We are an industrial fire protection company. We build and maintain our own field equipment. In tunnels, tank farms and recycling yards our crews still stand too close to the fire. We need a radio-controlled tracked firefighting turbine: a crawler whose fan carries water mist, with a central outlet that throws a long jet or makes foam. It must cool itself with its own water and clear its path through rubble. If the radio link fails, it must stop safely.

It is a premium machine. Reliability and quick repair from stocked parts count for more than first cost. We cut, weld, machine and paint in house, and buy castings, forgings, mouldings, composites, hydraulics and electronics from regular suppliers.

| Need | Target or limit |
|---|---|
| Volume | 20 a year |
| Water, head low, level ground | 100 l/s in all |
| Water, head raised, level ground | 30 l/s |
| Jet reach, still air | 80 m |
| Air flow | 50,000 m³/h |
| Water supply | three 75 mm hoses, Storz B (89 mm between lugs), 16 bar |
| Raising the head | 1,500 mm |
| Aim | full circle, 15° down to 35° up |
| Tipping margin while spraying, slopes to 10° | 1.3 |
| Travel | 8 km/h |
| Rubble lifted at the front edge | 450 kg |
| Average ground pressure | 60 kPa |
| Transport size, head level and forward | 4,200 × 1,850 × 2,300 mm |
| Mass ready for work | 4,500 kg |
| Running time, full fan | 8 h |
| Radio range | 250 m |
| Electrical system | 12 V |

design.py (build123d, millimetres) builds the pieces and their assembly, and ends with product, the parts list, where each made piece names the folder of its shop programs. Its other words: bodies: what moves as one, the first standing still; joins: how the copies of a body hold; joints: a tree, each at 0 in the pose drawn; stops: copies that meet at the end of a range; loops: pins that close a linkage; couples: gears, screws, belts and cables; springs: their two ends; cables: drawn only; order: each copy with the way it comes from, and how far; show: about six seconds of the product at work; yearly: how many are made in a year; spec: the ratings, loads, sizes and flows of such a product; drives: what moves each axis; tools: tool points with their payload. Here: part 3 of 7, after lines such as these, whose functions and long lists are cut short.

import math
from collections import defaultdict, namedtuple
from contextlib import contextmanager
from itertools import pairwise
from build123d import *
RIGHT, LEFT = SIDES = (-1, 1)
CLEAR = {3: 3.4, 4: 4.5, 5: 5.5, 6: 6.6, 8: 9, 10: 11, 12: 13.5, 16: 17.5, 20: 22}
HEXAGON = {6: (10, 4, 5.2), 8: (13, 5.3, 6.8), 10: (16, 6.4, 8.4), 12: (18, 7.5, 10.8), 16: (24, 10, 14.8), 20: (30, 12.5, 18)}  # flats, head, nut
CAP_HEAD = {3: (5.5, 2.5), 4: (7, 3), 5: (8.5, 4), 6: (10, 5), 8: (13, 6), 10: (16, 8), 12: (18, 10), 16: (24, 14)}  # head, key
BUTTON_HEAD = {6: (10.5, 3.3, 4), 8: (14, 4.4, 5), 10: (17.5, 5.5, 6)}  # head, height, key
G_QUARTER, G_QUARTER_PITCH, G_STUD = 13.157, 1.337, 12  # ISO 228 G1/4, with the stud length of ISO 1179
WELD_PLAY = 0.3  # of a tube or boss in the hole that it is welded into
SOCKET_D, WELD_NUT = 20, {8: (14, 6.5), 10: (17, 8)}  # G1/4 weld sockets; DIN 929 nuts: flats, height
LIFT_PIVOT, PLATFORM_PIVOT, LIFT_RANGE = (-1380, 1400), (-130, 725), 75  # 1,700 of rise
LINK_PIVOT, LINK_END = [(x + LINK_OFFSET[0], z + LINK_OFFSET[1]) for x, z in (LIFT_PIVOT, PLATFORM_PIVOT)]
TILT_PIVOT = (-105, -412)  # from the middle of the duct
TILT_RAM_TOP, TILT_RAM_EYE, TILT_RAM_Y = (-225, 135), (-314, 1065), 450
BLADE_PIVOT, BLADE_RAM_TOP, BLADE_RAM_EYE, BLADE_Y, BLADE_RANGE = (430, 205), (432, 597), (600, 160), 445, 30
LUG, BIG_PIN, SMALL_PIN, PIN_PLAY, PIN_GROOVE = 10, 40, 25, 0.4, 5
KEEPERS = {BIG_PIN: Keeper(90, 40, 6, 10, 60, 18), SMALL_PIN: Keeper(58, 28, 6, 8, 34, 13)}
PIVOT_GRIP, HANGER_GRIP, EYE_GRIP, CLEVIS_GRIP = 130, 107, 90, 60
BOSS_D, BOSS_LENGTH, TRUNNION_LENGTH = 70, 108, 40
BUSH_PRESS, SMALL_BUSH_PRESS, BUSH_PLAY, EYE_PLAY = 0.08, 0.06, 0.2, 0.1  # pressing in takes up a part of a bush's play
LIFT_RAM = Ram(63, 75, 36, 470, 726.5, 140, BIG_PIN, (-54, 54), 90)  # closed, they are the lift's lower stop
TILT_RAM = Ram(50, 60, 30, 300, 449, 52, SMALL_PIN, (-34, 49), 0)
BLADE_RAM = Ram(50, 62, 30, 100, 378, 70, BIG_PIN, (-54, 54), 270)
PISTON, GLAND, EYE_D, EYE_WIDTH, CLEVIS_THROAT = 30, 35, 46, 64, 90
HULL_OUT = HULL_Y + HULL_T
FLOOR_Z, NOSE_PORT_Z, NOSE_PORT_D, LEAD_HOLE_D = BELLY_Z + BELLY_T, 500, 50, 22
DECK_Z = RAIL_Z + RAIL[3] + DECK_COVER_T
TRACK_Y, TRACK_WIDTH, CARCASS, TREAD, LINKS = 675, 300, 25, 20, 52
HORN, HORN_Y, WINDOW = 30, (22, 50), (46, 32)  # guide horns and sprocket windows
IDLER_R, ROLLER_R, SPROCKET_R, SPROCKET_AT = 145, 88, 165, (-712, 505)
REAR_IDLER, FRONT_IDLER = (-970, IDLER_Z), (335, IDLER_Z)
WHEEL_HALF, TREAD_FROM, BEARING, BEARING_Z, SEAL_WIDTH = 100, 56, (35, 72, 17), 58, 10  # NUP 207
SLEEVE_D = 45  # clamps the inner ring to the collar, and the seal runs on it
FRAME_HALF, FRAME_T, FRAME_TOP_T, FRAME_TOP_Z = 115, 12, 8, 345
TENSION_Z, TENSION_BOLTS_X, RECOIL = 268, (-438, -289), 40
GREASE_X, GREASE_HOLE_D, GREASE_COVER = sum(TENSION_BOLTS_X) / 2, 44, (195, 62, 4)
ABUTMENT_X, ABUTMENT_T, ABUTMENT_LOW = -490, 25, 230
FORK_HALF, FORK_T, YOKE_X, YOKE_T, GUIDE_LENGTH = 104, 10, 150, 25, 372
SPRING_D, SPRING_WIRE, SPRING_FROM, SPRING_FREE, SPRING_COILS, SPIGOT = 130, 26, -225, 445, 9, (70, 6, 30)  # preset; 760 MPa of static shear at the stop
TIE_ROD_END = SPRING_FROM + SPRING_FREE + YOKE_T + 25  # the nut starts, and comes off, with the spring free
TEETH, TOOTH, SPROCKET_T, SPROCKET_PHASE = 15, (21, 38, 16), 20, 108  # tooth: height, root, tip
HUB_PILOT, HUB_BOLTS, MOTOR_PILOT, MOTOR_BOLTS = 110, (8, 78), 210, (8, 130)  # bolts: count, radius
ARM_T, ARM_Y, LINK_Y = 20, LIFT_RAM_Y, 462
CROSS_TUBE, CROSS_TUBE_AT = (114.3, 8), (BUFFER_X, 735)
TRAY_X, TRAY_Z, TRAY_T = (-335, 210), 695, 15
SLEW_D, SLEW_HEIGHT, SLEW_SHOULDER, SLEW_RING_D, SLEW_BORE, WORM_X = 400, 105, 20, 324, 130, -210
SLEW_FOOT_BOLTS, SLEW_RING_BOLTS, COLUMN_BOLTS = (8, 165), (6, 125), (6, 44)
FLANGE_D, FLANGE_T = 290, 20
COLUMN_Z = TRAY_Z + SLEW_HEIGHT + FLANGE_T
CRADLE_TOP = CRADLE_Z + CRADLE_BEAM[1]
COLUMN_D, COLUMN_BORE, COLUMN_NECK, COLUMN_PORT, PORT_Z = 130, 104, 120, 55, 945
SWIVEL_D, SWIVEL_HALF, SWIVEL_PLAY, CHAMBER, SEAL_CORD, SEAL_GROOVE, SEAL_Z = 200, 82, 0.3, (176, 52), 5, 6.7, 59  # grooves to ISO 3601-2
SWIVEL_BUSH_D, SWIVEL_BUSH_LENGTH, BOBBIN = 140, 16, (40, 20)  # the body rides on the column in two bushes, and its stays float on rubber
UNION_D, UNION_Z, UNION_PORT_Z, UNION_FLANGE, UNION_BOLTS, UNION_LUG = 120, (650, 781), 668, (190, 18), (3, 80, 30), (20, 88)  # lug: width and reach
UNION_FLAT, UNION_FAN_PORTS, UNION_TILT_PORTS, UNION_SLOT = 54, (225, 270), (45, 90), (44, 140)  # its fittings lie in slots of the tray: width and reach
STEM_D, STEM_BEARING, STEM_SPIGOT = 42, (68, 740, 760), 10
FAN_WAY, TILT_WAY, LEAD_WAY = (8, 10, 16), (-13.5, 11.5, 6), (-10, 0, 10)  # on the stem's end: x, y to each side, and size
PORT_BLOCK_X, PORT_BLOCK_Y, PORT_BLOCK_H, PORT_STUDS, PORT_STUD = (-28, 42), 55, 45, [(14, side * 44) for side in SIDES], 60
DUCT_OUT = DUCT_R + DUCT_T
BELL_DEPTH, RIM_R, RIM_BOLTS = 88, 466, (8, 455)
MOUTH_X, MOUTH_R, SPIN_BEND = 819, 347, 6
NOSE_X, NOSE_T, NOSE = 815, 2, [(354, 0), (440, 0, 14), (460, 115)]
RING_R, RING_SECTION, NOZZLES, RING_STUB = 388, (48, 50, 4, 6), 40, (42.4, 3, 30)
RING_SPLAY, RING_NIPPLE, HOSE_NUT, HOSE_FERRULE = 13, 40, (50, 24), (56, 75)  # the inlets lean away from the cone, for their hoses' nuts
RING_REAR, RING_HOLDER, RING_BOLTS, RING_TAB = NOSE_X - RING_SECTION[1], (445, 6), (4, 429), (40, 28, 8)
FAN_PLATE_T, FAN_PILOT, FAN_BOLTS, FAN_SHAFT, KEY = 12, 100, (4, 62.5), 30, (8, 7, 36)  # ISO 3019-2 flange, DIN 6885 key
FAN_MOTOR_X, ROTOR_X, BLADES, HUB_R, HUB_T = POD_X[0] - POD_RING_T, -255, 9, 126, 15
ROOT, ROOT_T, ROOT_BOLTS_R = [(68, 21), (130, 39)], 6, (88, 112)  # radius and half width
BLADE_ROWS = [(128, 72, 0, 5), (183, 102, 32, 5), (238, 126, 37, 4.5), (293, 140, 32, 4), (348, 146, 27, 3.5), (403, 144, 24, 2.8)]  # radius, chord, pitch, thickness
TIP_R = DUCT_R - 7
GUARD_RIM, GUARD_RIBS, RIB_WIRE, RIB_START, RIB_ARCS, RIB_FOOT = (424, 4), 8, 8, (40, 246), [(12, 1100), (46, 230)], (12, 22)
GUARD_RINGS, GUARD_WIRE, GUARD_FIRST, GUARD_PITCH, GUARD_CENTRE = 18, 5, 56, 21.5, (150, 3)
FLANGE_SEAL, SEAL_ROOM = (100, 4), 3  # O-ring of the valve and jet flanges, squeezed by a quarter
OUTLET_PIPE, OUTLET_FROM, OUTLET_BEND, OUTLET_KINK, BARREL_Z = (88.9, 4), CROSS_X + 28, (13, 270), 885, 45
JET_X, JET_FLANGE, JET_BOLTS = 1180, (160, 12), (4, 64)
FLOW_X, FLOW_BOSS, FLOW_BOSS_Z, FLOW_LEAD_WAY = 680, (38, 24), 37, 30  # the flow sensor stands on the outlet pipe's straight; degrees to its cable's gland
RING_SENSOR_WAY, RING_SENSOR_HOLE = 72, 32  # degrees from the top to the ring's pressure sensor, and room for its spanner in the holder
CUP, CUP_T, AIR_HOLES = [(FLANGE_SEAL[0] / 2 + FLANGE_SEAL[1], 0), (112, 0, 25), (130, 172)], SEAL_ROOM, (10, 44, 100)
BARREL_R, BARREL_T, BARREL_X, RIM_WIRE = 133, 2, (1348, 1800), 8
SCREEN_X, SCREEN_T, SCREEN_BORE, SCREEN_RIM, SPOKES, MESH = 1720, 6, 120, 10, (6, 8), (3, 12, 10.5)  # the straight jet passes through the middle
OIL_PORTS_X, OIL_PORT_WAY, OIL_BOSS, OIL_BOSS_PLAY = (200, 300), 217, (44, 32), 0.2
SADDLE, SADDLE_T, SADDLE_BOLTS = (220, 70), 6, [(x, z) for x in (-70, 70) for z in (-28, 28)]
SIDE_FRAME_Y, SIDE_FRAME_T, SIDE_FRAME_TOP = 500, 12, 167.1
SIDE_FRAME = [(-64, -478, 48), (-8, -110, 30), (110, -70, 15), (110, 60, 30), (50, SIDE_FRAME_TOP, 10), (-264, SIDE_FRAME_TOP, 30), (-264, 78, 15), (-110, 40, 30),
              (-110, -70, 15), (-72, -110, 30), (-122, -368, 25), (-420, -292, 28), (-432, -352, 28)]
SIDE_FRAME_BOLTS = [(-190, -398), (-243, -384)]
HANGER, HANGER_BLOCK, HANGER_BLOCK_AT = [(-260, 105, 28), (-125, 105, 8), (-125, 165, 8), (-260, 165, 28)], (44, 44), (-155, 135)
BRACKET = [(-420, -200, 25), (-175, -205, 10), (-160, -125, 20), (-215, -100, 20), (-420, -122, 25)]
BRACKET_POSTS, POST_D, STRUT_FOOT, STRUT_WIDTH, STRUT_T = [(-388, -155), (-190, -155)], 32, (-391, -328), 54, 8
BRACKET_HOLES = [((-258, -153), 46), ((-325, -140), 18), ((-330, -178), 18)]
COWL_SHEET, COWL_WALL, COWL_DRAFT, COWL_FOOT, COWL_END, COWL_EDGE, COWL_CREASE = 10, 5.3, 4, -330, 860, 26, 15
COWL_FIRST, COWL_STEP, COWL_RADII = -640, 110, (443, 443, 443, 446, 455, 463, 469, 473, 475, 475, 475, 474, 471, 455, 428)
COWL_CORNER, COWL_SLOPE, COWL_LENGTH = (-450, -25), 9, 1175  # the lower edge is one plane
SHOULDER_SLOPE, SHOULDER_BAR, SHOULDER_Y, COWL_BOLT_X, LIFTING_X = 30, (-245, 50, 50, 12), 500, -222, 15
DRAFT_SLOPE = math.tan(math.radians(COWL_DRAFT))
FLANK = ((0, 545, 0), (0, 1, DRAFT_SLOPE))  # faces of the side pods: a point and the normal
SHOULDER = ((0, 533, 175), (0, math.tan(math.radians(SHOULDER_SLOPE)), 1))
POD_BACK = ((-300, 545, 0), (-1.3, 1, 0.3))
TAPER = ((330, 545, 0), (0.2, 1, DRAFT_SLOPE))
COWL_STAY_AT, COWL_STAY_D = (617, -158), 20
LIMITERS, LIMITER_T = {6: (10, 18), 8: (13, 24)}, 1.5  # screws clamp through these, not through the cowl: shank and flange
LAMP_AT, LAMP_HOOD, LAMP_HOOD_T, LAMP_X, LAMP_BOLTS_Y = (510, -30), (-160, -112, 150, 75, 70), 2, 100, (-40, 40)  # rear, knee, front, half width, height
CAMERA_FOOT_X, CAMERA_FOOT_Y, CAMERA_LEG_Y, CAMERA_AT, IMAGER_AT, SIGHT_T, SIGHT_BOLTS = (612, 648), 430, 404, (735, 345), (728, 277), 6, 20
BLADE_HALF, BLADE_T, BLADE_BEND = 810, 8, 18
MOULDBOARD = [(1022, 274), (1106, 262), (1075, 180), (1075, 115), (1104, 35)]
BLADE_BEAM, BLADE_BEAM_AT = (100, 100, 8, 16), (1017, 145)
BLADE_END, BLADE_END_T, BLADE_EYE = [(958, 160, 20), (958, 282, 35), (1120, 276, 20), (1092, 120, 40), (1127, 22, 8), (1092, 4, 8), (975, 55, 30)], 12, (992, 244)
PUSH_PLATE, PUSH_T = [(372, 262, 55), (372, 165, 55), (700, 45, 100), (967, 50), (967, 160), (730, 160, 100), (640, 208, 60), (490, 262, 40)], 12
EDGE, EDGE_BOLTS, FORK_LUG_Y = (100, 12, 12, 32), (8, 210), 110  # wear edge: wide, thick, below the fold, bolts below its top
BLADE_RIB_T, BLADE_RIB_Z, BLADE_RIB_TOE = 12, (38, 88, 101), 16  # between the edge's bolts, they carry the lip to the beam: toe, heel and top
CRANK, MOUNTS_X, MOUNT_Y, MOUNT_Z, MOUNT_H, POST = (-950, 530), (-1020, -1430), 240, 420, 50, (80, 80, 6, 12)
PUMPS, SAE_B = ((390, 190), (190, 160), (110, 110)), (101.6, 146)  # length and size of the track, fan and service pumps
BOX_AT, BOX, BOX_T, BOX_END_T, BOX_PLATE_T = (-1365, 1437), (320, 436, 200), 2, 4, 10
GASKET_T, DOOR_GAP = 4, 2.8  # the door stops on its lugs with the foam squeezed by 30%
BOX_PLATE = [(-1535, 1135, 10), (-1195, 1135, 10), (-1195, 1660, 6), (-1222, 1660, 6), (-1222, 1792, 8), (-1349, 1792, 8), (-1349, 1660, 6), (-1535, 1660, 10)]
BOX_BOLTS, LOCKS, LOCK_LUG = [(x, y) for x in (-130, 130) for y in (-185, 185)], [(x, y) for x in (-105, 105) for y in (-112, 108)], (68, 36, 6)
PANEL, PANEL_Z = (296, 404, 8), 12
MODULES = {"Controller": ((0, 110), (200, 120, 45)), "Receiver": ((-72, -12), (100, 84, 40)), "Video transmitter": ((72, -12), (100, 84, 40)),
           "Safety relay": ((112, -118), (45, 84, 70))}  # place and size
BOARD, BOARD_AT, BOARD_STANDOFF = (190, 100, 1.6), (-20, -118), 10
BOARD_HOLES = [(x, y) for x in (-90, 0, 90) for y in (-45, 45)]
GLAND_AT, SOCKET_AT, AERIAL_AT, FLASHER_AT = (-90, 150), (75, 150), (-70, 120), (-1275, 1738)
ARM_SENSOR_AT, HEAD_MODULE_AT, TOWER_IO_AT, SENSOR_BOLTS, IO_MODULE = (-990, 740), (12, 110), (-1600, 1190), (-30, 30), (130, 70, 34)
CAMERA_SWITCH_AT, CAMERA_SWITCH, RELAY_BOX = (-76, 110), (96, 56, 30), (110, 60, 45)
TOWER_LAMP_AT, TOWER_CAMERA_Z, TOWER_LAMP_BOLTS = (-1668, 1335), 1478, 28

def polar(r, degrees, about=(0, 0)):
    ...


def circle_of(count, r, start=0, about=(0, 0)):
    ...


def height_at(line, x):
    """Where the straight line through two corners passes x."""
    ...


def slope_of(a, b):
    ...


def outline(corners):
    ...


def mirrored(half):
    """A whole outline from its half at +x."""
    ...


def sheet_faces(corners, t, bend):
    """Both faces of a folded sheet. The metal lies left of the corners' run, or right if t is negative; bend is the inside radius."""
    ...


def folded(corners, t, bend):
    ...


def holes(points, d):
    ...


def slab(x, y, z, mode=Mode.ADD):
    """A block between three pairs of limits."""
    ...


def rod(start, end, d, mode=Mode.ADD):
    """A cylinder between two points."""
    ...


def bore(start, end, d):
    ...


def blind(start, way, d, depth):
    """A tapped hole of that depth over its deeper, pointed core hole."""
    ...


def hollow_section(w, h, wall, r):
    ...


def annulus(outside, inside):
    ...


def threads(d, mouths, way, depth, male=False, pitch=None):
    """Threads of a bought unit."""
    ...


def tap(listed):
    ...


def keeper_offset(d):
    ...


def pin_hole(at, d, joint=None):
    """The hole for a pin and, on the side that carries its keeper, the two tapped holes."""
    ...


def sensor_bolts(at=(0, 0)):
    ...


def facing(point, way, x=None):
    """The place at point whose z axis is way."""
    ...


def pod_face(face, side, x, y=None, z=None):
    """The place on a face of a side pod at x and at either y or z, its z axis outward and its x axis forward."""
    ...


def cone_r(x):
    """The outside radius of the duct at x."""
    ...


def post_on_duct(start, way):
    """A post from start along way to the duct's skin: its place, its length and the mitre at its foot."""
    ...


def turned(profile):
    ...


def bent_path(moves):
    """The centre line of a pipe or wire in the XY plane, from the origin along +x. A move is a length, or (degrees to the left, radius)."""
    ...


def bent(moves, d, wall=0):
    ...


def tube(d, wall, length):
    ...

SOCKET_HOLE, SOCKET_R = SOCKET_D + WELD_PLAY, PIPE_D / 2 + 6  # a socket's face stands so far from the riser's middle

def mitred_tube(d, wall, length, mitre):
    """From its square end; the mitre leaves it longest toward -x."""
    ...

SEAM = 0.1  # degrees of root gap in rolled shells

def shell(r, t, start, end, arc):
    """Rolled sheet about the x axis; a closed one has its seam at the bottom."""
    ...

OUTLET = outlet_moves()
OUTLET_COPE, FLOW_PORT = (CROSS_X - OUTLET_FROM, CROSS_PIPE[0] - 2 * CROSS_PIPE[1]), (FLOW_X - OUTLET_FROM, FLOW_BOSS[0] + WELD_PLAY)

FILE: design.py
def make_outlet_pipe():
    """Its inner end is coped flush with the cross pipe's bore."""
    x, d = OUTLET_COPE
    with BuildPart() as part:
        add(bent(OUTLET, *OUTLET_PIPE))
        bore((x, 0, -OUTLET_PIPE[0]), (x, 0, OUTLET_PIPE[0]), d)
        bore((FLOW_PORT[0], 0, 0), (FLOW_PORT[0], OUTLET_PIPE[0], 0), FLOW_PORT[1])
    return part.part


def make_sensor_boss():
    """Tapped M24x1.5 for the flow sensor."""
    d, length = FLOW_BOSS
    return tube(d, (d - 24) / 2, length)


def make_jet_flange():
    with BuildPart() as part:
        with BuildSketch():
            annulus(JET_FLANGE[0], OUTLET_PIPE[0] - 2 * OUTLET_PIPE[1])
            holes(circle_of(*JET_BOLTS, 45), CLEAR[10])
        extrude(amount=-JET_FLANGE[1])
    return part.part


def air_holes():
    """The mouth of each air hole in the cup's wall, and the way into it."""
    count, _, z = AIR_HOLES
    return [(Vector(x, y, z), Vector(-x, -y, 0).normalized()) for x, y in circle_of(count, CUP[2][0] + CUP_T)]


def make_air_cup():
    with BuildPart() as part:
        with BuildSketch(Plane.XZ):
            add(folded(CUP, -CUP_T, SPIN_BEND))
        revolve(axis=Axis.Z)
        for x, y in circle_of(*JET_BOLTS, 45):
            bore((x, y, 0), (x, y, -CUP_T), CLEAR[10])
        for mouth, way in air_holes():
            bore(mouth, mouth + way * 25, AIR_HOLES[1])
    return part.part


def make_foam_barrel():
    return shell(BARREL_R, BARREL_T, *BARREL_X, 360 - 3 * SEAM)


SCREEN_D = 2 * BARREL_R - WELD_PLAY


def make_foam_screen():
    """The spoked frame on which the spray presses the mesh."""
    count, width = SPOKES
    with BuildPart() as part:
        with BuildSketch():
            annulus(SCREEN_D, SCREEN_D - 2 * SCREEN_RIM)
            Circle(SCREEN_BORE / 2 + SCREEN_RIM)
            with PolarLocations(0, count):
                Rectangle(BARREL_R - SCREEN_RIM / 2, width, align=(Align.MIN, Align.CENTER))
            holes([(0, 0)], SCREEN_BORE)
        extrude(amount=SCREEN_T)
    return part.part


def hoop(r, wire):
    with BuildPart() as part:
        with BuildSketch(Plane.XZ), Locations((r, 0)):
            Circle(wire / 2)
        revolve(axis=Axis.Z)
    return part.part


BARREL_RIM_R = BARREL_R + BARREL_T + RIM_WIRE / 2 + 0.05


def make_barrel_rim():
    return hoop(BARREL_RIM_R, RIM_WIRE)


def make_oil_boss():
    with BuildPart() as part:
        with BuildSketch():
            annulus(OIL_BOSS[0], 24)
        extrude(amount=OIL_BOSS[1] / 2, both=True)
    return part.part


def make_duct_saddle():
    length, half = SADDLE
    root = math.sqrt(DUCT_OUT**2 - (half - SADDLE_T) ** 2)
    with BuildPart() as part:
        with BuildSketch(Plane.YZ):
            add(folded([(root, -half), (SIDE_FRAME_Y, -half), (SIDE_FRAME_Y, half), (root, half)], SADDLE_T, 9))
        extrude(amount=length / 2, both=True)
        for x, z in SADDLE_BOLTS:
            bore((x, SIDE_FRAME_Y, z), (x, SIDE_FRAME_Y - SADDLE_T, z), CLEAR[12])
    return part.part


def bracket_post(side, at):
    return post_on_duct((at[0], side * SIDE_FRAME_Y, at[1]), (0, -side, 0))


def cowl_stay(side):
    face = Plane(pod_face(TAPER, side, COWL_STAY_AT[0], z=COWL_STAY_AT[1])).offset(-COWL_WALL)
    return post_on_duct(face.origin, -face.z_dir)


def mitred_post(d, length, mitre, thread):
    with BuildPart() as part:
        rod((0, 0, 0), (0, 0, length + d), d)
        split(bisect_by=Plane.XY.offset(length).rotated((0, -mitre, 0)), keep=Keep.BOTTOM)
        blind((0, 0, 0), (0, 0, 1), thread, 2 * thread)
    return part.part


BRACKET_POST, COWL_STAY = (POST_D, *bracket_post(LEFT, BRACKET_POSTS[0])[1:], 16), (COWL_STAY_D, *cowl_stay(LEFT)[1:], 8)


def make_bracket_post():
    return mitred_post(*BRACKET_POST)


def make_cowl_stay():
    return mitred_post(*COWL_STAY)


RING_INLETS, RING_SLOT = [(0, side * RING_R) for side in SIDES], 16
NOZZLE_PLACES, NOZZLE_HOLE = circle_of(NOZZLES, RING_R, 180 / NOZZLES), 14
RING_SENSOR_AT = polar(RING_R, RING_SENSOR_WAY)


def make_ring_holder():
    with BuildPart() as part:
        with BuildSketch():
            annulus(2 * RING_HOLDER[0], 2 * cone_r(RING_REAR - RING_HOLDER[1]) + WELD_PLAY)
            with Locations(*[(0, side * (RING_R + RING_SLOT / 2)) for side in SIDES]):
                SlotCenterToCenter(RING_SLOT, RING_STUB[0] + 3, rotation=90, mode=Mode.SUBTRACT)
            holes(circle_of(*RING_BOLTS, 45), CLEAR[8])
            holes([RING_SENSOR_AT], RING_SENSOR_HOLE)
        extrude(amount=RING_HOLDER[1])
    return part.part


def make_nozzle_ring():
    _, high, wall, _ = RING_SECTION
    with BuildPart() as part:
        with BuildSketch(Plane.XZ), Locations((RING_R, 0)):
            hollow_section(*RING_SECTION)
        revolve(axis=Axis.Z)
        with BuildSketch(Plane.XY.offset(-high / 2)), Locations(*NOZZLE_PLACES):
            Circle(SOCKET_HOLE / 2)
        extrude(amount=wall + 1, mode=Mode.SUBTRACT)
        for x, y in RING_INLETS:
            bore((x, y, high / 2), (x, y, 0), RING_STUB[0] - 2 * RING_STUB[1])
        bore((*RING_SENSOR_AT, high / 2), (*RING_SENSOR_AT, 0), SOCKET_HOLE)
    return part.part


def make_ring_stub():
    return mitred_tube(*RING_STUB, RING_SPLAY)


def make_ring_tab():
    width, reach, t = RING_TAB
    inner = RING_R + RING_SECTION[0] / 2 - RING_BOLTS[1]
    with BuildPart() as part:
        with BuildSketch():
            add(outline([(inner, -width / 2), (inner + reach, -width / 2, 6), (inner + reach, width / 2, 6), (inner, width / 2)]))
            holes([(0, 0)], 8)
        extrude(amount=-t)
    return part.part


def make_nose_ring():
    with BuildPart() as part:
        with BuildSketch(Plane.XZ):
            add(folded(NOSE, -NOSE_T, SPIN_BEND))
        revolve(axis=Axis.Z)
        with BuildSketch(), Locations(*NOZZLE_PLACES):
            Circle(NOZZLE_HOLE / 2)
        extrude(amount=-NOSE_T, mode=Mode.SUBTRACT)
    return part.part



HUB_BOSS, HUB_PAD, CLAMP_T, WASHER_T = (40, 35), (60, 26), 8, 5  # boss and pad: radius and height
FAN_HUB = [(FAN_SHAFT / 2 + 1, -HUB_BOSS[1]), (HUB_BOSS[0] - 1, -HUB_BOSS[1]), (HUB_BOSS[0], 1 - HUB_BOSS[1]), (HUB_BOSS[0], 0), (HUB_R - 1, 0), (HUB_R, 1), (HUB_R, HUB_T - 1),
           (HUB_R - 1, HUB_T), (HUB_PAD[0], HUB_T), (HUB_PAD[0], HUB_PAD[1] - 1), (HUB_PAD[0] - 1, HUB_PAD[1]), (FAN_SHAFT / 2 + 0.5, HUB_PAD[1]),
           (FAN_SHAFT / 2, HUB_PAD[1] - 0.5), (FAN_SHAFT / 2, 1 - HUB_BOSS[1])]
ROOT_BOLTS, KEYWAY_TO = [at for r in ROOT_BOLTS_R for at in circle_of(BLADES, r)], FAN_SHAFT / 2 + 3.3


def make_fan_hub():
    with BuildPart() as part:
        with BuildSketch(Plane.XZ):
            add(outline(FAN_HUB))
        revolve(axis=Axis.Z)
        slab((0, KEYWAY_TO), (-KEY[0] / 2, KEY[0] / 2), (-HUB_BOSS[1], HUB_PAD[1]), Mode.SUBTRACT)
        for x, y in ROOT_BOLTS:
            bore((x, y, 0), (x, y, HUB_T), 8)
    return part.part


def make_fan_clamp():
    with BuildPart() as part:
        with BuildSketch():
            annulus(2 * HUB_R, 2 * HUB_PAD[0] + 0.4)
            holes(ROOT_BOLTS, CLEAR[8])
        extrude(amount=CLAMP_T)
    return part.part


def camber_line(chord, pitch):
    """Leading edge, crown and trailing edge of a section; the blade runs toward +y and the air comes from +z."""
    y, z = polar(chord / 2, pitch)
    return (y, z), (0, 0.002 * chord * pitch), (-y, -z)


def make_fan_blade():
    with BuildPart() as part:
        for r, chord, pitch, t in BLADE_ROWS:
            with BuildSketch(Plane.YZ.offset(r)):
                with BuildLine():
                    face, back = [Spline(*[(y, z + side * half) for (y, z), half in zip(camber_line(chord, pitch), (1.2, t / 2, 1.2))]) for side in SIDES]
                    Line(back @ 0, face @ 0)
                    Line(back @ 1, face @ 1)
                make_face()
        loft()
        rod((0, 0, -100), (0, 0, 100), 2 * TIP_R, Mode.INTERSECT)
        for plane in (Plane.XY, -Plane.XY):  # the root, gripped between hub and clamp
            with BuildSketch(plane):
                add(outline([(r, -y, 5) for r, y in ROOT] + [(r, y, 5) for r, y in ROOT[::-1]]))
            extrude(amount=ROOT_T / 2, taper=2)
        for r in ROOT_BOLTS_R:
            bore((r, 0, -ROOT_T), (r, 0, ROOT_T), CLEAR[8])
    return part.part


def make_shaft_washer():
    with BuildPart() as part:
        with BuildSketch():
            annulus(48, CLEAR[10])
        extrude(amount=WASHER_T)
    return part.part


def rib_moves():
    """Over the dome, straight down its skirt, and out into a foot that lies on the rim."""
    dome, slope = [(-angle, r) for angle, r in RIB_ARCS], sum(angle for angle, _ in RIB_ARCS)
    fall = RIB_START[1] + (bent_path(dome + [(slope, RIB_FOOT[0])]) @ 1).Y - BELL_DEPTH - GUARD_RIM[1] - RIB_WIRE / 2
    return dome + [fall / math.sin(math.radians(slope)), (slope, RIB_FOOT[0]), RIB_FOOT[1]]


RIB = rib_moves()


def guard_ring(k):
    """Radius and height of the ring that lies on the ribs, counted from 1 at the middle."""
    path = bent_path(RIB)
    share = (GUARD_FIRST + (k - 1) * GUARD_PITCH) / path.length
    p, run = path @ share, path % share
    lift = (RIB_WIRE + GUARD_WIRE) / 2 - 0.04  # the wires sink into each other as they are welded
    return RIB_START[0] + p.X - run.Y * lift, RIB_START[1] + p.Y + run.X * lift


def make_guard_rib():
    return bent(RIB, RIB_WIRE)


def make_guard_ring(k):
    return hoop(guard_ring(k)[0], GUARD_WIRE)


def make_guard_rim():
    with BuildPart() as part:
        with BuildSketch():
            annulus(2 * RIM_R, 2 * GUARD_RIM[0])
            holes(circle_of(*RIM_BOLTS, 22.5), CLEAR[6])
        extrude(amount=GUARD_RIM[1])
    return part.part


def make_guard_centre():
    with BuildPart() as part:
        rod((0, 0, 0), (0, 0, GUARD_CENTRE[1]), GUARD_CENTRE[0])
    return part.part


# ======== Side frames and cowl ========

def make_side_frame():
    with BuildPart() as part:
        with BuildSketch(Plane.XZ):
            add(outline(SIDE_FRAME))
            holes([TILT_PIVOT], BOSS_D + WELD_PLAY)
            pin_hole(TILT_RAM_TOP, SMALL_PIN, "hanger")
            holes(SADDLE_BOLTS, CLEAR[12])
            holes([STRUT_FOOT], 12)
            holes(SIDE_FRAME_BOLTS, 10)
            holes(sensor_bolts(HEAD_MODULE_AT) + sensor_bolts(CAMERA_SWITCH_AT), 6)
        extrude(amount=SIDE_FRAME_T / 2, both=True)
    return part.part


def make_ram_hanger():
    with BuildPart() as part:
        with BuildSketch(Plane.XZ):
            add(outline(HANGER))
            pin_hole(TILT_RAM_TOP, SMALL_PIN)
        extrude(amount=LUG / 2, both=True)
    return part.part


HANGER_GAP = HANGER_GRIP - LUG - SIDE_FRAME_T


def make_hanger_block():
    with BuildPart() as part:
        Box(HANGER_BLOCK[0], HANGER_GAP, HANGER_BLOCK[1])
    return part.part


def make_shoulder_bar():
    start, end, width, t = SHOULDER_BAR
    with BuildPart() as part:
        with BuildSketch():
            with Locations(((start + end) / 2, 0)):
                RectangleRounded(end - start, width, 8)
            holes([(COWL_BOLT_X, 0)], 8)
            holes([(LIFTING_X, 0)], 12)
        extrude(amount=-t)
    return part.part


def make_stay_bracket():
    with BuildPart() as part:
        with BuildSketch(Plane.XZ):
            add(outline(BRACKET))
            holes(BRACKET_POSTS, CLEAR[16])
            for at, d in BRACKET_HOLES:
                holes([at], d)
        extrude(amount=SIDE_FRAME_T / 2, both=True)
    return part.part


def make_strut():
    top, foot = Vector(BRACKET_POSTS[0]), Vector(STRUT_FOOT)
    with BuildPart() as part:
        with BuildSketch(Plane.XZ):
            SlotCenterPoint((top + foot) / 2, top, STRUT_WIDTH)
            holes([top], CLEAR[16])
            holes([foot], CLEAR[12])
            holes([foot + (top - foot) * share for share in (0.3, 0.5, 0.7)], 14)
        extrude(amount=STRUT_T / 2, both=True)
    return part.part


COWL_TRIM = Pos(COWL_CORNER[0], 0, COWL_CORNER[1]) * Rot(0, COWL_SLOPE, 0)


def cowl_body(inset):
    """The barrelled crown with a faceted pod on each side, as one solid."""
    with BuildPart() as pod:
        slab((-500, COWL_END), (210, 650), (COWL_FOOT, 420))
        for point, normal in (FLANK, SHOULDER, POD_BACK, TAPER):
            split(bisect_by=Plane(point, z_dir=normal).offset(-inset), keep=Keep.BOTTOM)
        fillet([e for e in pod.edges() if e.center().Y > 211 and e.center().Z > COWL_FOOT + 1 and -499 < e.center().X < COWL_END - 1], COWL_EDGE - inset)
    with BuildPart() as body:
        for k, r in enumerate(COWL_RADII):
            y, z = polar(r - inset, COWL_DRAFT)
            foot = y + (z - COWL_FOOT) * DRAFT_SLOPE
            with BuildSketch(Plane.YZ.offset(COWL_FIRST + k * COWL_STEP)):
                with BuildLine():
                    ThreePointArc((y, z), (0, r - inset), (-y, z))
                    Polyline((-y, z), (-foot, COWL_FOOT), (foot, COWL_FOOT), (y, z))
                make_face()
        loft()
        split(bisect_by=Plane.YZ.offset(COWL_END), keep=Keep.BOTTOM)
        add([pod.part, pod.part.mirror(Plane.XZ)])
        fillet([e for e in body.edges(Select.NEW) if e.center().Z > COWL_FOOT + 1 and e.center().X < COWL_END - 1], COWL_CREASE + inset)
    return body.part


def lamp_place(side):
    return pod_face(TAPER, side, LAMP_AT[0], z=LAMP_AT[1])


def camera_lead(side):
    return pod_face(SHOULDER, side, CAMERA_FOOT_X[0] - 45, CAMERA_FOOT_Y)


def cowl_holes():
    """The place of each hole in the cowl, and its size."""
    listed, (small, large) = [], [shank + 0.5 for shank, _ in LIMITERS.values()]
    for side in SIDES:
        listed += [(pod_face(SHOULDER, side, COWL_BOLT_X, SHOULDER_Y), large), (pod_face(SHOULDER, side, LIFTING_X, SHOULDER_Y), LUG_SLEEVE[0] + 1),
                   (pod_face(TAPER, side, COWL_STAY_AT[0], z=COWL_STAY_AT[1]), large), (lamp_place(side), 14),
                   (camera_lead(side), LEAD_HOLE_D)]
        listed += [(pod_face(SHOULDER, side, x, CAMERA_FOOT_Y), small) for x in CAMERA_FOOT_X]
        listed += [(lamp_place(side) * Pos(LAMP_X, y), small) for y in LAMP_BOLTS_Y]
    return listed


def make_cowl():
    with BuildPart() as part:
        add(cowl_body(0))
        add(cowl_body(COWL_WALL), mode=Mode.SUBTRACT)
        with Locations(COWL_TRIM):
            Box(COWL_LENGTH, 1400, 900, align=(Align.MIN, Align.CENTER, Align.MIN), mode=Mode.INTERSECT)
        for at, d in cowl_holes():
            with Locations(at):
                Cylinder(d / 2, 4 * COWL_WALL, mode=Mode.SUBTRACT)
    return part.part


LIFTING_T, LUG_SLEEVE = 8, (22, 4, COWL_WALL)  # the lug's bolt clamps through the sleeve, not through the cowl


def make_lug_sleeve():
    return tube(*LUG_SLEEVE)


def make_lifting_lug():
    """Its foot lies on the shoulder and its eye stands upright; +y is outboard."""
    knee, top = (-34, 0), polar(72, 90 + SHOULDER_SLOPE, (-34, 0))
    eye = Vector(0, *polar(49, slope_of(knee, top), knee))
    across = Vector(0, *polar(1, slope_of(knee, top) - 90))
    with BuildPart() as part:
        with BuildSketch(Plane.YZ):
            add(folded([top, knee, (18, 0)], LIFTING_T, 9))
        extrude(amount=24, both=True)
        fillet([e for e in part.edges() if e.center().Z > 55 and abs(e.center().X) > 23 and abs(e.length - LIFTING_T) < 0.01], 22)
        bore((0, 0, 0), (0, 0, LIFTING_T), CLEAR[12])
        bore(eye, eye + across * LIFTING_T, 22)
    return part.part


def make_lamp_hood():
    rear, knee, front, half, high = LAMP_HOOD
    t, zone = LAMP_HOOD_T, 2 * LAMP_HOOD_T + 1
    with BuildPart() as part:
        with BuildSketch(Plane.YZ.offset(knee + zone)):
            add(folded([(half, 1), (half, high), (-half, high), (-half, 1)], t, t))
        extrude(amount=front - knee - zone)
        with BuildSketch(Plane.XZ):
            add(folded([(knee + zone, high), (knee, high), (rear, 2.5)], t, t))
        extrude(amount=half - zone, both=True)
        with BuildSketch(Plane.XZ.offset(half - t), Plane.XZ.offset(-half)):
            add(outline([(knee + zone, 1), (knee + zone, high - zone), (knee - 3, high - zone), (rear, 1)]))
        extrude(amount=t)
        bore((LAMP_X, -half, high / 2), (LAMP_X, half, high / 2), CLEAR[6])
    return part.part


def sight_bolts(at):
    return [(at[0] + side * SIGHT_BOLTS, at[1]) for side in SIDES]


def make_right_camera_bracket(side=RIGHT):
    """A foot on the cowl's shoulder and an upright leg; the right one carries the thermal imager too."""
    knee, toe = [pod_face(SHOULDER, side, 0, y).position for y in (CAMERA_LEG_Y, CAMERA_FOOT_Y + 13)]
    start, end, low, top = CAMERA_FOOT_X[0] - 16, CAMERA_FOOT_X[1] + 16, knee.Z + 14, CAMERA_AT[1] + 16
    bolts = sight_bolts(CAMERA_AT) + (sight_bolts(IMAGER_AT) if side == RIGHT else [])
    with BuildPart() as part:
        with BuildSketch(Plane.YZ.offset(start)):
            add(folded([(knee.Y, low), (knee.Y, knee.Z), (toe.Y, toe.Z)], side * SIGHT_T, 9))
        extrude(amount=end - start)
        with BuildSketch(Plane.XZ.offset(-knee.Y)):
            add(outline([(start, low), (CAMERA_AT[0] + 35, low, 6), (CAMERA_AT[0] + 35, top, 6), (CAMERA_AT[0] - 50, top, 10), (start, low + 20, 10)]))
            holes(bolts, CLEAR[6])
        extrude(amount=-side * SIGHT_T)
        for x in CAMERA_FOOT_X:
            with Locations(pod_face(SHOULDER, side, x, CAMERA_FOOT_Y)):
                Cylinder(6 / 2, 3 * SIGHT_T, mode=Mode.SUBTRACT)
    return part.part


def make_left_camera_bracket():
    return make_right_camera_bracket(LEFT)


TOWER_STEP, TOWER_CAMERA_UP = 55, TOWER_CAMERA_Z - TOWER_LAMP_AT[1]


def make_tower_bracket():
    """From the lamp's middle: y up, z outward."""
    with BuildPart() as part:
        with BuildSketch(Plane.YZ):
            add(folded([(-75, 0), (72, 0), (72, TOWER_STEP), (TOWER_CAMERA_UP + 18, TOWER_STEP)], SIGHT_T, 9))
        extrude(amount=46, both=True)
        for side in SIDES:
            bore((side * TOWER_LAMP_BOLTS, 0, 0), (side * TOWER_LAMP_BOLTS, 0, SIGHT_T), CLEAR[10])
        for x, y in sight_bolts((0, TOWER_CAMERA_UP)):
            bore((x, y, TOWER_STEP), (x, y, TOWER_STEP + SIGHT_T), CLEAR[6])
    return part.part


# ======== Blade ========

EDGE_SLOPE = slope_of(*MOULDBOARD[3:5])
EDGE_TOP = polar(EDGE[2], EDGE_SLOPE, MOULDBOARD[3])
EDGE_PLACE = facing((EDGE_TOP[0], 0, EDGE_TOP[1]), Vector(-polar(1, EDGE_SLOPE)[1], 0, polar(1, EDGE_SLOPE)[0]), (0, 1, 0))
EDGE_HOLES = [((k - (EDGE_BOLTS[0] - 1) / 2) * EDGE_BOLTS[1], -EDGE[3]) for k in range(EDGE_BOLTS[0])]
EDGE_SECTION = [(0, 0), (-EDGE[0], 0), (-EDGE[0], 4), (8 - EDGE[0], EDGE[1]), (0, EDGE[1])]
EDGE_HALF = BLADE_HALF - 3


def make_mouldboard():
    with BuildPart() as part:
        with BuildSketch(Plane.XZ):
            add(folded(MOULDBOARD, -BLADE_T, BLADE_BEND))
        extrude(amount=BLADE_HALF, both=True)
        with BuildSketch(Plane(EDGE_PLACE)), Locations(*EDGE_HOLES):
            Circle(CLEAR[12] / 2)
        extrude(amount=-BLADE_T, mode=Mode.SUBTRACT)
    return part.part


def make_wear_edge():
    with BuildPart() as part:
        with BuildSketch(Plane.YZ):
            add(outline(EDGE_SECTION))
        extrude(amount=EDGE_HALF, both=True)
        for x, y in EDGE_HOLES:
            bore((x, y, 0), (x, y, EDGE[1]), CLEAR[12])
    return part.part


def make_blade_beam():
    with BuildPart() as part:
        with BuildSketch(Plane.XZ):
            hollow_section(*BLADE_BEAM)
        extrude(amount=BLADE_HALF, both=True)
    return part.part


def make_blade_rib():
    (toe, heel, top), rear = BLADE_RIB_Z, BLADE_BEAM_AT[0] - BLADE_BEAM[0] / 2
    lip = [(z, x) for x, z, *_ in sheet_faces(MOULDBOARD, -BLADE_T, BLADE_BEND)[1][3:5]]
    with BuildPart() as part:
        with BuildSketch(Plane.XZ):
            add(outline([(rear, top), (rear, heel), (height_at(lip, toe) - BLADE_RIB_TOE, toe), *[(height_at(lip, z), z) for z in (toe, top)]]))
            with Locations(BLADE_BEAM_AT):
                RectangleRounded(*BLADE_BEAM[:2], BLADE_BEAM[3], mode=Mode.SUBTRACT)
        extrude(amount=BLADE_RIB_T / 2, both=True)
    return part.part


def make_blade_end():
    with BuildPart() as part:
        with BuildSketch(Plane.XZ):
            add(outline(BLADE_END))
            holes([BLADE_EYE], 36)
        extrude(amount=BLADE_END_T / 2, both=True)
    return part.part


def make_push_plate():
    with BuildPart() as part:
        with BuildSketch(Plane.XZ):
            add(outline(PUSH_PLATE))
            holes([BLADE_PIVOT], BOSS_D + WELD_PLAY)
            pin_hole(BLADE_RAM_EYE, SMALL_PIN, "blade eye")
        extrude(amount=PUSH_T / 2, both=True)
    return part.part


def make_fork_lug():
    rear, front = [(x, height_at(MOULDBOARD[:2], x)) for x in (1026, 1066)]
    with BuildPart() as part:
        with BuildSketch(Plane.XZ):
            add(outline([rear, front, (front[0], 304, 6), (rear[0], 304, 6)]))
        extrude(amount=ARM_T / 2, both=True)
    return part.part


# ======== Control box ========

BOX_INSIDE, LUG_SCREWS, HORN_AT = BOX[0] / 2 - BOX_T, (28, 48), (185, 90)
DOOR_SEAT = BOX[2] + DOOR_GAP
BOX_WALL_HOLES = [(y, DOOR_SEAT - z) for _, y in LOCKS[:2] for z in LUG_SCREWS]
SOCKET_BOLTS = [(SOCKET_AT[0] + side * 42, SOCKET_AT[1]) for side in SIDES]


def module_bolts(name):
    (x, y), (w, h, _) = MODULES[name]
    return [(x + side * (w / 2 + 8), y) if w > h else (x, y + side * (h / 2 + 8)) for side in SIDES]


def make_box_plate():
    with BuildPart() as part:
        with BuildSketch(Plane.XZ):
            add(outline(BOX_PLATE))
            holes([LIFT_PIVOT, LINK_PIVOT], BIG_PIN + 10)
            holes([(BOX_AT[0] + x, BOX_AT[1] + y) for x, y in BOX_BOLTS], 8)
            holes([FLASHER_AT], 10)
        extrude(amount=BOX_PLATE_T / 2, both=True)
    return part.part


def make_box_shell():
    w, h, depth = BOX
    with BuildPart() as part:
        with BuildSketch(Plane.XZ):
            add(folded([(-w / 2, depth), (-w / 2, 0), (w / 2, 0), (w / 2, depth)], BOX_T, BOX_T))
        extrude(amount=h / 2, both=True)
        for x, y in BOX_BOLTS:
            bore((x, y, 0), (x, y, BOX_T), CLEAR[8])
        for y, z in BOX_WALL_HOLES:
            bore((-w / 2, y, z), (w / 2, y, z), CLEAR[6])
        bore((-w / 2, *HORN_AT), (-BOX_INSIDE, *HORN_AT), CLEAR[10])
    return part.part


def box_end(openings):
    with BuildPart() as part:
        with BuildSketch(Plane.XZ):
            add(outline(mirrored([(BOX_INSIDE, BOX_T, BOX_T + 0.5), (BOX_INSIDE, BOX[2])])))
            for points, d in openings:
                holes(points, d)
        extrude(amount=BOX_END_T / 2, both=True)
    return part.part


def make_box_top():
    return box_end([([AERIAL_AT], CLEAR[10])])


def make_box_floor():
    return box_end([([GLAND_AT], 24.5), ([SOCKET_AT], 44), (SOCKET_BOLTS, CLEAR[5])])


def make_lock_lug():
    reach, width, t = LOCK_LUG
    wall = -BOX_INSIDE - LOCKS[0][0]
    with BuildPart() as part:
        with BuildSketch(Plane.XZ):
            add(folded([(wall + reach, 0), (wall, 0), (wall, -LUG_SCREWS[-1] - 10)], t, 6))
        extrude(amount=width / 2, both=True)
        bore((0, 0, 0), (0, 0, -t), CLEAR[10])
        for z in LUG_SCREWS:
            bore((wall, 0, -z), (wall + t, 0, -z), 6)
    return part.part


def make_door_gasket():
    w, h, _ = BOX
    with BuildPart() as part:
        with BuildSketch():
            RectangleRounded(w, h, 2)
            RectangleRounded(w - 24, h - 24, 5, mode=Mode.SUBTRACT)
            with Locations(*[(0, y) for _, y in LOCKS[:2]]):  # clear of the lugs
                RectangleRounded(w - 11, LOCK_LUG[1] + 8, 3, mode=Mode.SUBTRACT)
        extrude(amount=GASKET_T)
    return part.part


def make_box_door():
    x, y, t, lip = BOX[0] / 2 + 2 + BOX_T, BOX[1] / 2 + 2 + BOX_T, BOX_T, -20
    with BuildPart() as part:
        for plane, half, other in ((Plane.XZ, x, y), (Plane.YZ, y, x)):
            with BuildSketch(plane):
                add(folded([(half, lip), (half, t), (-half, t), (-half, lip)], t, t))
            extrude(amount=other - 2 * t - 1, both=True)
        for at in LOCKS:
            bore((*at, 0), (*at, t), CLEAR[10])
    return part.part


BOARD_POSTS = [(BOARD_AT[0] + x, BOARD_AT[1] + y) for x, y in BOARD_HOLES]


def make_box_panel():
    with BuildPart() as part:
        with BuildSketch():
            RectangleRounded(*PANEL[:2], 6)
            holes(BOX_BOLTS, CLEAR[8])
            holes([at for name in MODULES for at in module_bolts(name)], 5)
            holes(BOARD_POSTS, 3)
        extrude(amount=PANEL[2])
    return part.part


PANEL_SPACER = (16, 3.5, PANEL_Z - BOX_T)


def make_panel_spacer():
    return tube(*PANEL_SPACER)


def make_driver_board():
    with BuildPart() as part:
        with BuildSketch():
            Rectangle(*BOARD[:2])
            holes(BOARD_HOLES, 3.2)
        extrude(amount=BOARD[2])
    return part.part


# ======== Bought: fasteners, bearings and seals ========

def make_hex_bolt(d, length):
    flats, head, _ = HEXAGON[d]
    with BuildPart() as part:
        with BuildSketch():
            RegularPolygon(flats / 2, 6, major_radius=False)
        extrude(amount=head)
        rod((0, 0, 0), (0, 0, -length), d)
    return part.part


def make_socket_screw(d, length, button=False):
    across, high, key = BUTTON_HEAD[d] if button else (CAP_HEAD[d][0], d, CAP_HEAD[d][1])
    with BuildPart() as part:
        with BuildSketch(Plane.XZ):
            shoulder = [(across / 2, 0.3 * high), (0.3 * across, high)] if button else [(across / 2, high)]
            add(outline([(0, -length), (d / 2, -length), (d / 2, 0), (across / 2, 0), *shoulder, (0, high)]))
        revolve(axis=Axis.Z)
        with BuildSketch(Plane.XY.offset(high)):
            RegularPolygon(key / 2, 6, major_radius=False)
        extrude(amount=-0.55 * high, mode=Mode.SUBTRACT)
    return part.part


def make_nut(d):
    flats, _, high = HEXAGON[d]
    return ring_nut(d, flats, high)


def ring_nut(d, flats, high):
    with BuildPart() as part:
        add(hexagon(flats, high))
        bore((0, 0, 0), (0, 0, high), d)
    return part.part


LOCK_NUT = (32, 5)


def make_weld_nut_m8():
    return ring_nut(8, *WELD_NUT[8])

def make_weld_nut_m10():
    return ring_nut(10, *WELD_NUT[10])


def make_plug_nut():
    return ring_nut(24, *LOCK_NUT)


WELD_STUD_THREADS = threads(10, [(0, 0, PORT_STUD)], (0, 0, -1), PORT_STUD - 5, male=True)


def make_weld_stud():
    with BuildPart() as part:
        rod((0, 0, 0), (0, 0, PORT_STUD), 10)
    return part.part


def limiter(d):
    hole, shank, flange = [size / 2 for size in (CLEAR[d], *LIMITERS[d])]
    return turned([(hole, -COWL_WALL), (shank, -COWL_WALL), (shank, 0), (flange, 0), (flange, LIMITER_T), (hole, LIMITER_T)])


def make_limiter_m6():
    return limiter(6)


def make_limiter_m8():
    return limiter(8)


def bearing_ring(seat, play):
    width = BEARING[2]
    return turned([(seat, 0), (23.5 + 4 * play, 0), (23.5 + 4 * play, 4 - play), (32 + play, 4 - play), (32 + play, width - 4 + play), (23.5 + 4 * play, width - 4 + play),
                   (23.5 + 4 * play, width), (seat, width)])


def make_bearing_inner_ring():
    return bearing_ring(BEARING[0] / 2, 0)


def make_bearing_outer_ring():
    return bearing_ring(BEARING[1] / 2, 0.04)


def make_wheel_seal():
    a, b = SLEEVE_D / 2, BEARING[1] / 2
    return turned([(a, 0), (a + 3, 0), (a + 4, SEAL_WIDTH - 3), (b - 3, SEAL_WIDTH - 3), (b - 3, 0), (b, 0), (b, SEAL_WIDTH), (a + 1, SEAL_WIDTH)])


def make_swivel_seal():
    return hoop(COLUMN_D / 2 + 0.425 * SEAL_CORD, SEAL_CORD)


def make_flange_seal():
    return hoop(sum(FLANGE_SEAL) / 2, FLANGE_SEAL[1])


def make_fan_key():
    with BuildPart() as part:
        with BuildSketch(Plane.YZ):
            SlotOverall(KEY[2], KEY[0], rotation=90)
        extrude(amount=KEY[1])
    return part.part


STANDOFF_THREADS = threads(3, [(0, 0, 0)], (0, 0, -1), 4, male=True) + threads(3, [(0, 0, BOARD_STANDOFF)], (0, 0, -1), 7)


def make_board_standoff():
    with BuildPart() as part:
        with BuildSketch():
            RegularPolygon(2.75, 6, major_radius=False)
        extrude(amount=BOARD_STANDOFF)
        tap(STANDOFF_THREADS)
    return part.part


BUFFER_H = CROSS_TUBE_AT[1] - CROSS_TUBE[0] / 2 - DECK_Z
BUFFER_THREADS = threads(8, [(0, 0, 0)], (0, 0, -1), 16, male=True)


def make_lift_buffer():
    with BuildPart() as part:
        rod((0, 0, 0), (0, 0, BUFFER_H), 50)
        tap(BUFFER_THREADS)
    return part.part


BOBBIN_THREADS = threads(8, [(0, 0, 0)], (0, 0, -1), 13, male=True) + threads(8, [(0, 0, BOBBIN[1])], (0, 0, -1), 12)


def make_bobbin():
    with BuildPart() as part:
        rod((0, 0, 0), (0, 0, BOBBIN[1]), BOBBIN[0])
        tap(BOBBIN_THREADS)
    return part.part


# ======== Bought: tracks and their drives ========

TRACK_WHEELS = [(REAR_IDLER, IDLER_R), (FRONT_IDLER, IDLER_R), (SPROCKET_AT, SPROCKET_R)]


def track_line(out):
    """The loop round idlers and sprocket, so far outside the track's inner face; it starts on top of the sprocket."""
    normals = [slope_of(a, b) - math.degrees(math.acos((ra - rb) / math.dist(a, b))) for (a, ra), (b, rb) in pairwise(TRACK_WHEELS + TRACK_WHEELS[:1])]
    (rear, r), (front, _), (top, big) = TRACK_WHEELS
    arc = lambda at, radius, start, end: Edge.make_three_point_arc(*(polar(radius + out, start + (end - start) % 360 * k / 2, at) for k in range(3)))
    arcs = [arc(top, big, SPROCKET_PHASE, normals[2]), arc(rear, r, normals[2], normals[0]), arc(front, r, normals[0], normals[1]), arc(top, big, normals[1], SPROCKET_PHASE)]
    return Wire([e for a, b in pairwise(arcs) for e in (a, Edge.make_line(a @ 1, b @ 0))] + arcs[-1:])


def track_links(shift):
    """The place of each link on the track's middle line: x along it, y inward."""
    line = track_line(CARCASS / 2)
    return [Location(line @ u, (0, 0, slope_of((0, 0), tuple(line % u)))) for u in ((k + shift) / LINKS for k in range(LINKS))]


def make_rubber_track():
    half, skin = TRACK_WIDTH / 2, CARCASS / 2
    with BuildPart() as part:
        with BuildSketch(Plane.XZ):
            add(Face(track_line(CARCASS)))
            add(Face(track_line(0)), mode=Mode.SUBTRACT)
        extrude(amount=half, both=True)
        for side in SIDES:
            with BuildSketch(Plane.XZ.offset(side * HORN_Y[0])), Locations(*track_links(0.5)):
                add(outline(mirrored([(17, 0), (8, skin + HORN)])))
            extrude(amount=side * (HORN_Y[1] - HORN_Y[0]))
            with BuildSketch(Plane.XZ.offset(side * 20)), Locations(*track_links(0.5 + side / 4)):  # staggered tread bars
                add(outline(mirrored([(17, -skin - TREAD), (24, 0)])))
            extrude(amount=side * (half - 20))
        with BuildSketch(Plane.XZ), Locations(*track_links(0)):
            Rectangle(WINDOW[0], 2 * CARCASS)
        extrude(amount=WINDOW[1] / 2, both=True, mode=Mode.SUBTRACT)
        split(bisect_by=Plane.XY)
    return part.part


HUB_FACE, MOTOR_PORTS_R = TRACK_Y - SPROCKET_T / 2 - HULL_OUT, 52
TRACK_MOTOR_THREADS = threads(16, [(x, y, 0) for x, y in circle_of(*MOTOR_BOLTS, 22.5)], (0, 0, 1), 28)
TRACK_HUB_THREADS = threads(16, [(x, y, HUB_FACE) for x, y in circle_of(*HUB_BOLTS)], (0, 0, -1), 35)


def make_track_motor():
    r = MOTOR_PILOT / 2
    with BuildPart() as part:
        with BuildSketch(Plane.XZ):  # brake, cam ring, flange and bearing housing
            add(outline([(0, -175), (70, -175, 8), (70, -125), (r, -125, 10), (r, 0), (150, 0), (150, 28), (98, 28, 8), (90, HUB_FACE - 36), (45.1, HUB_FACE - 36),
                         (45.1, -60), (0, -60)]))
        revolve(axis=Axis.Z)
        tap(TRACK_MOTOR_THREADS)
        for x, d in ((-35, 30), (35, 30), (0, 16)):  # working ports, brake and speed pickup
            rod((x, 0, -175), (x, 0, -195), d)
        for x, y in circle_of(4, MOTOR_PORTS_R, 45):  # case drain and speed shift, for either hand
            rod((x, y, -175), (x, y, -195), 16)
    return part.part


def make_track_motor_hub():
    r, nose = HUB_PILOT / 2, HUB_FACE + 100
    with BuildPart() as part:
        with BuildSketch(Plane.XZ):
            add(outline([(0, -59.9), (45, -59.9), (45, HUB_FACE - 35.9), (100, HUB_FACE - 35.9), (100, HUB_FACE), (r, HUB_FACE), (r, nose, 14), (22, nose), (18, nose + 12), (0, nose + 12)]))
        revolve(axis=Axis.Z)
        tap(TRACK_HUB_THREADS)
    return part.part


ADJUSTER_THREADS = threads(16, [(x, FRAME_HALF, 0) for x in TENSION_BOLTS_X], (0, -1, 0), 35) + threads(20, [(TIE_ROD_END, 0, 0)], (-1, 0, 0), TIE_ROD_END - YOKE_X - YOKE_T + 5, male=True)


def make_track_adjuster():
    with BuildPart() as part:
        rod((ABUTMENT_X + ABUTMENT_T / 2, 0, 0), (SPRING_FROM - RECOIL - 13, 0, 0), 84)
        rod((ABUTMENT_X + ABUTMENT_T, 0, 0), (60, 0, 0), SPIGOT[0])
        rod((60, 0, 0), (YOKE_X + YOKE_T, 0, 0), 20)  # tie rod
        rod((SPRING_FROM - 12, 0, 0), (SPRING_FROM, 0, 0), SPRING_D)
        for x in TENSION_BOLTS_X:
            rod((x, 0, 0), (x, FRAME_HALF, 0), 36)
        rod((GREASE_X, 0, 0), (GREASE_X, 100, 0), 17)  # grease valve
        tap(ADJUSTER_THREADS)
    return part.part


# ======== Bought: hydraulics and power pack ========

def ram_ports(ram):
    """The outer face of each port block."""
    return [facing((*polar(ram.tube / 2 + 14, ram.ports), z), (*polar(1, ram.ports), 0), (0, 0, 1)) for z in (75, ram.closed - ram.nose - GLAND - 12)]


def ram_barrel(ram):
    """From the foot pin, which lies along x, up the z axis."""
    eye, end = BOSS_D if ram.foot_pin == BIG_PIN else EYE_D, ram.closed - ram.nose
    with BuildPart() as part:
        rod((ram.foot[0], 0, 0), (ram.foot[1], 0, 0), eye)
        rod((0, 0, eye / 2 - 6), (0, 0, end), ram.tube)
        with Locations(*ram_ports(ram)):  # each with its load-holding valve
            Box(32, 32, 30, align=(Align.CENTER, Align.CENTER, Align.MAX))
        bore((0, 0, end - GLAND - PISTON - ram.stroke), (0, 0, end - GLAND), ram.bore)
        bore((0, 0, end - GLAND), (0, 0, end), ram.rod + 0.1)
        bore((ram.foot[0], 0, 0), (ram.foot[1], 0, 0), ram.foot_pin + EYE_PLAY)
    return part.part


CLEVIS_THREADS = threads(8, [(-CLEVIS_GRIP / 2, side * KEEPERS[SMALL_PIN].pitch / 2, keeper_offset(SMALL_PIN)) for side in SIDES], (1, 0, 0), 14)


def ram_rod(ram, clevis=False):
    """From the eye, whose pin lies along x, down the z axis."""
    piston = -ram.nose - GLAND - ram.stroke
    with BuildPart() as part:
        rod((0, 0, piston - PISTON), (0, 0, piston), ram.bore - 0.1)
        rod((0, 0, piston), (0, 0, -10), ram.rod)
        if clevis:
            with BuildSketch(Plane.YZ):
                RectangleRounded(56, 2 * 38, 10)
                with Locations((0, -CLEVIS_THROAT - 20)):
                    Rectangle(50, CLEVIS_THROAT, align=(Align.CENTER, Align.MIN))
            extrude(amount=CLEVIS_GRIP / 2, both=True)
            slab((-ARM_T / 2 - 1, ARM_T / 2 + 1), (-40, 40), (-CLEVIS_THROAT, 40), Mode.SUBTRACT)
            tap(CLEVIS_THREADS)
        else:
            rod((-EYE_WIDTH / 2, 0, 0), (EYE_WIDTH / 2, 0, 0), EYE_D)
        bore((-EYE_WIDTH, 0, 0), (EYE_WIDTH, 0, 0), SMALL_PIN + EYE_PLAY)
    return part.part


def make_lift_cylinder():
    return ram_barrel(LIFT_RAM)


def make_lift_rod():
    return ram_rod(LIFT_RAM, clevis=True)


def make_tilt_cylinder():
    return ram_barrel(TILT_RAM)


def make_tilt_rod():
    return ram_rod(TILT_RAM)


def make_blade_cylinder():
    return ram_barrel(BLADE_RAM)


def make_blade_rod():
    return ram_rod(BLADE_RAM)


SLEW_HOUSING_THREADS = threads(16, [(x, y, 0) for x, y in circle_of(*SLEW_FOOT_BOLTS, 22.5)], (0, 0, 1), 28)
SLEW_RING_THREADS = threads(16, [(x, y, SLEW_HEIGHT) for x, y in circle_of(*SLEW_RING_BOLTS)], (0, 0, -1), 35)


def make_slew_drive():
    r, z = SLEW_RING_D / 2 + 0.1, 55
    with BuildPart() as part:
        rod((0, 0, 0), (0, 0, SLEW_HEIGHT - 12), SLEW_D)
        chamfer(part.edges().sort_by(Axis.Z)[-1], SLEW_SHOULDER)
        rod((WORM_X, -150, z), (WORM_X, 150, z), 100)  # worm
        rod((WORM_X, 150, z), (WORM_X, 310, z), 84)  # orbital motor
        rod((WORM_X, -150, z), (WORM_X, -205, z), 58)  # encoder
        bore((0, 0, 39.9), (0, 0, SLEW_HEIGHT), 2 * r)
        bore((0, 0, 0), (0, 0, SLEW_HEIGHT), 240)
        tap(SLEW_HOUSING_THREADS)
    return part.part


def make_slew_ring():
    with BuildPart() as part:
        with BuildSketch(Plane.XY.offset(40)):
            annulus(SLEW_RING_D, 200)
        extrude(amount=SLEW_HEIGHT - 40)
        tap(SLEW_RING_THREADS)
    return part.part


def union_face(way):
    return facing((*polar(UNION_FLAT, way), UNION_PORT_Z), (*polar(1, way), 0), (*polar(1, way + 90), 0))


UNION_THREADS = [thread for ways, d, pitch in ((UNION_FAN_PORTS, 24, 1.5), (UNION_TILT_PORTS, G_QUARTER, G_QUARTER_PITCH)) for way in ways
                 for thread in threads(d, [union_face(way).position], (*polar(-1, way), 0), 17, pitch=pitch)]


def make_rotary_union():
    """The housing, with a flat for each port and a lug that keeps it from turning."""
    (low, high), (width, reach) = UNION_Z, UNION_LUG
    with BuildPart() as part:
        rod((0, 0, low), (0, 0, high), UNION_D)
        slab((0, reach), (-width / 2, width / 2), (TRAY_Z - TRAY_T, TRAY_Z))
        with Locations(*map(union_face, UNION_FAN_PORTS + UNION_TILT_PORTS)):
            Box(UNION_D, 40, 10, align=(Align.CENTER, Align.CENTER, Align.MIN), mode=Mode.SUBTRACT)
        tap(UNION_THREADS)
        bore((0, 0, high - 60), (0, 0, high), STEM_D + 0.1)
        bore((0, 0, STEM_BEARING[1] - 0.1), (0, 0, STEM_BEARING[2] + 0.1), STEM_BEARING[0] + 0.1)
    return part.part


def make_union_stem():
    """Its flange covers the column's bolts, and each of its oil ways ends in a spigot that carries an O-ring."""
    (d, t), face = UNION_FLANGE, COLUMN_Z - FLANGE_T
    with BuildPart() as part:
        rod((0, 0, face - t), (0, 0, face), d)
        bore((0, 0, face - 12), (0, 0, face), 2 * COLUMN_BOLTS[1] + 34)
        rod((0, 0, UNION_Z[1] - 59.9), (0, 0, CRADLE_TOP - 2), STEM_D)
        for x, y, size in (FAN_WAY, TILT_WAY):
            for side in SIDES:
                rod((x, side * y, CRADLE_TOP - 2), (x, side * y, CRADLE_TOP + STEM_SPIGOT), size - 0.1)
                bore((x, side * y, COLUMN_Z), (x, side * y, CRADLE_TOP + STEM_SPIGOT), 0.75 * size)
        bore((*LEAD_WAY[:2], COLUMN_Z), (*LEAD_WAY[:2], CRADLE_TOP), LEAD_WAY[2])
        rod((0, 0, STEM_BEARING[1]), (0, 0, STEM_BEARING[2]), STEM_BEARING[0])
        for x, y in circle_of(*UNION_BOLTS):
            bore((x, y, face - t), (x, y, face), CLEAR[10])
    return part.part


FAN_MOTOR_THREADS = threads(10, [(x, y, 0) for x, y in circle_of(*FAN_BOLTS, 45)], (0, 0, -1), 22)
SHAFT_SHOULDER = FAN_MOTOR_X - ROTOR_X - HUB_BOSS[1]
SHAFT_END = FAN_MOTOR_X - ROTOR_X + HUB_PAD[1] - 1
FAN_SHAFT_THREADS = threads(10, [(0, 0, SHAFT_END)], (0, 0, -1), 24)
KEY_AT = (FAN_SHAFT / 2 - 4, 0, (SHAFT_SHOULDER + SHAFT_END) / 2)


def make_fan_motor():
    with BuildPart() as part:
        with BuildSketch(Plane.XZ):
            add(outline([(0, -215), (52, -215, 8), (58, -120), (52, -22), (80, -22), (80, 0), (FAN_PILOT / 2, 0), (FAN_PILOT / 2, 9), (19.05, 9), (19.05, -70), (0, -70)]))
        revolve(axis=Axis.Z)
        tap(FAN_MOTOR_THREADS)
        for x in (-26, 26):
            rod((x, 0, -215), (x, 0, -240), 30)
    return part.part


def make_fan_shaft():
    with BuildPart() as part:
        rod((0, 0, -69.9), (0, 0, SHAFT_SHOULDER), 38)
        rod((0, 0, SHAFT_SHOULDER), (0, 0, SHAFT_END), FAN_SHAFT)
        with Locations(KEY_AT):
            add(make_fan_key(), mode=Mode.SUBTRACT)
        tap(FAN_SHAFT_THREADS)
    return part.part


PUMP_BOLTS, PUMP_FLANGE_T = [(0, side * SAE_B[1] / 2, 0) for side in SIDES], 16
ENGINE_FEET = [(x - CRANK[0], side * MOUNT_Y, MOUNT_Z + MOUNT_H - CRANK[1]) for x in MOUNTS_X for side in SIDES]
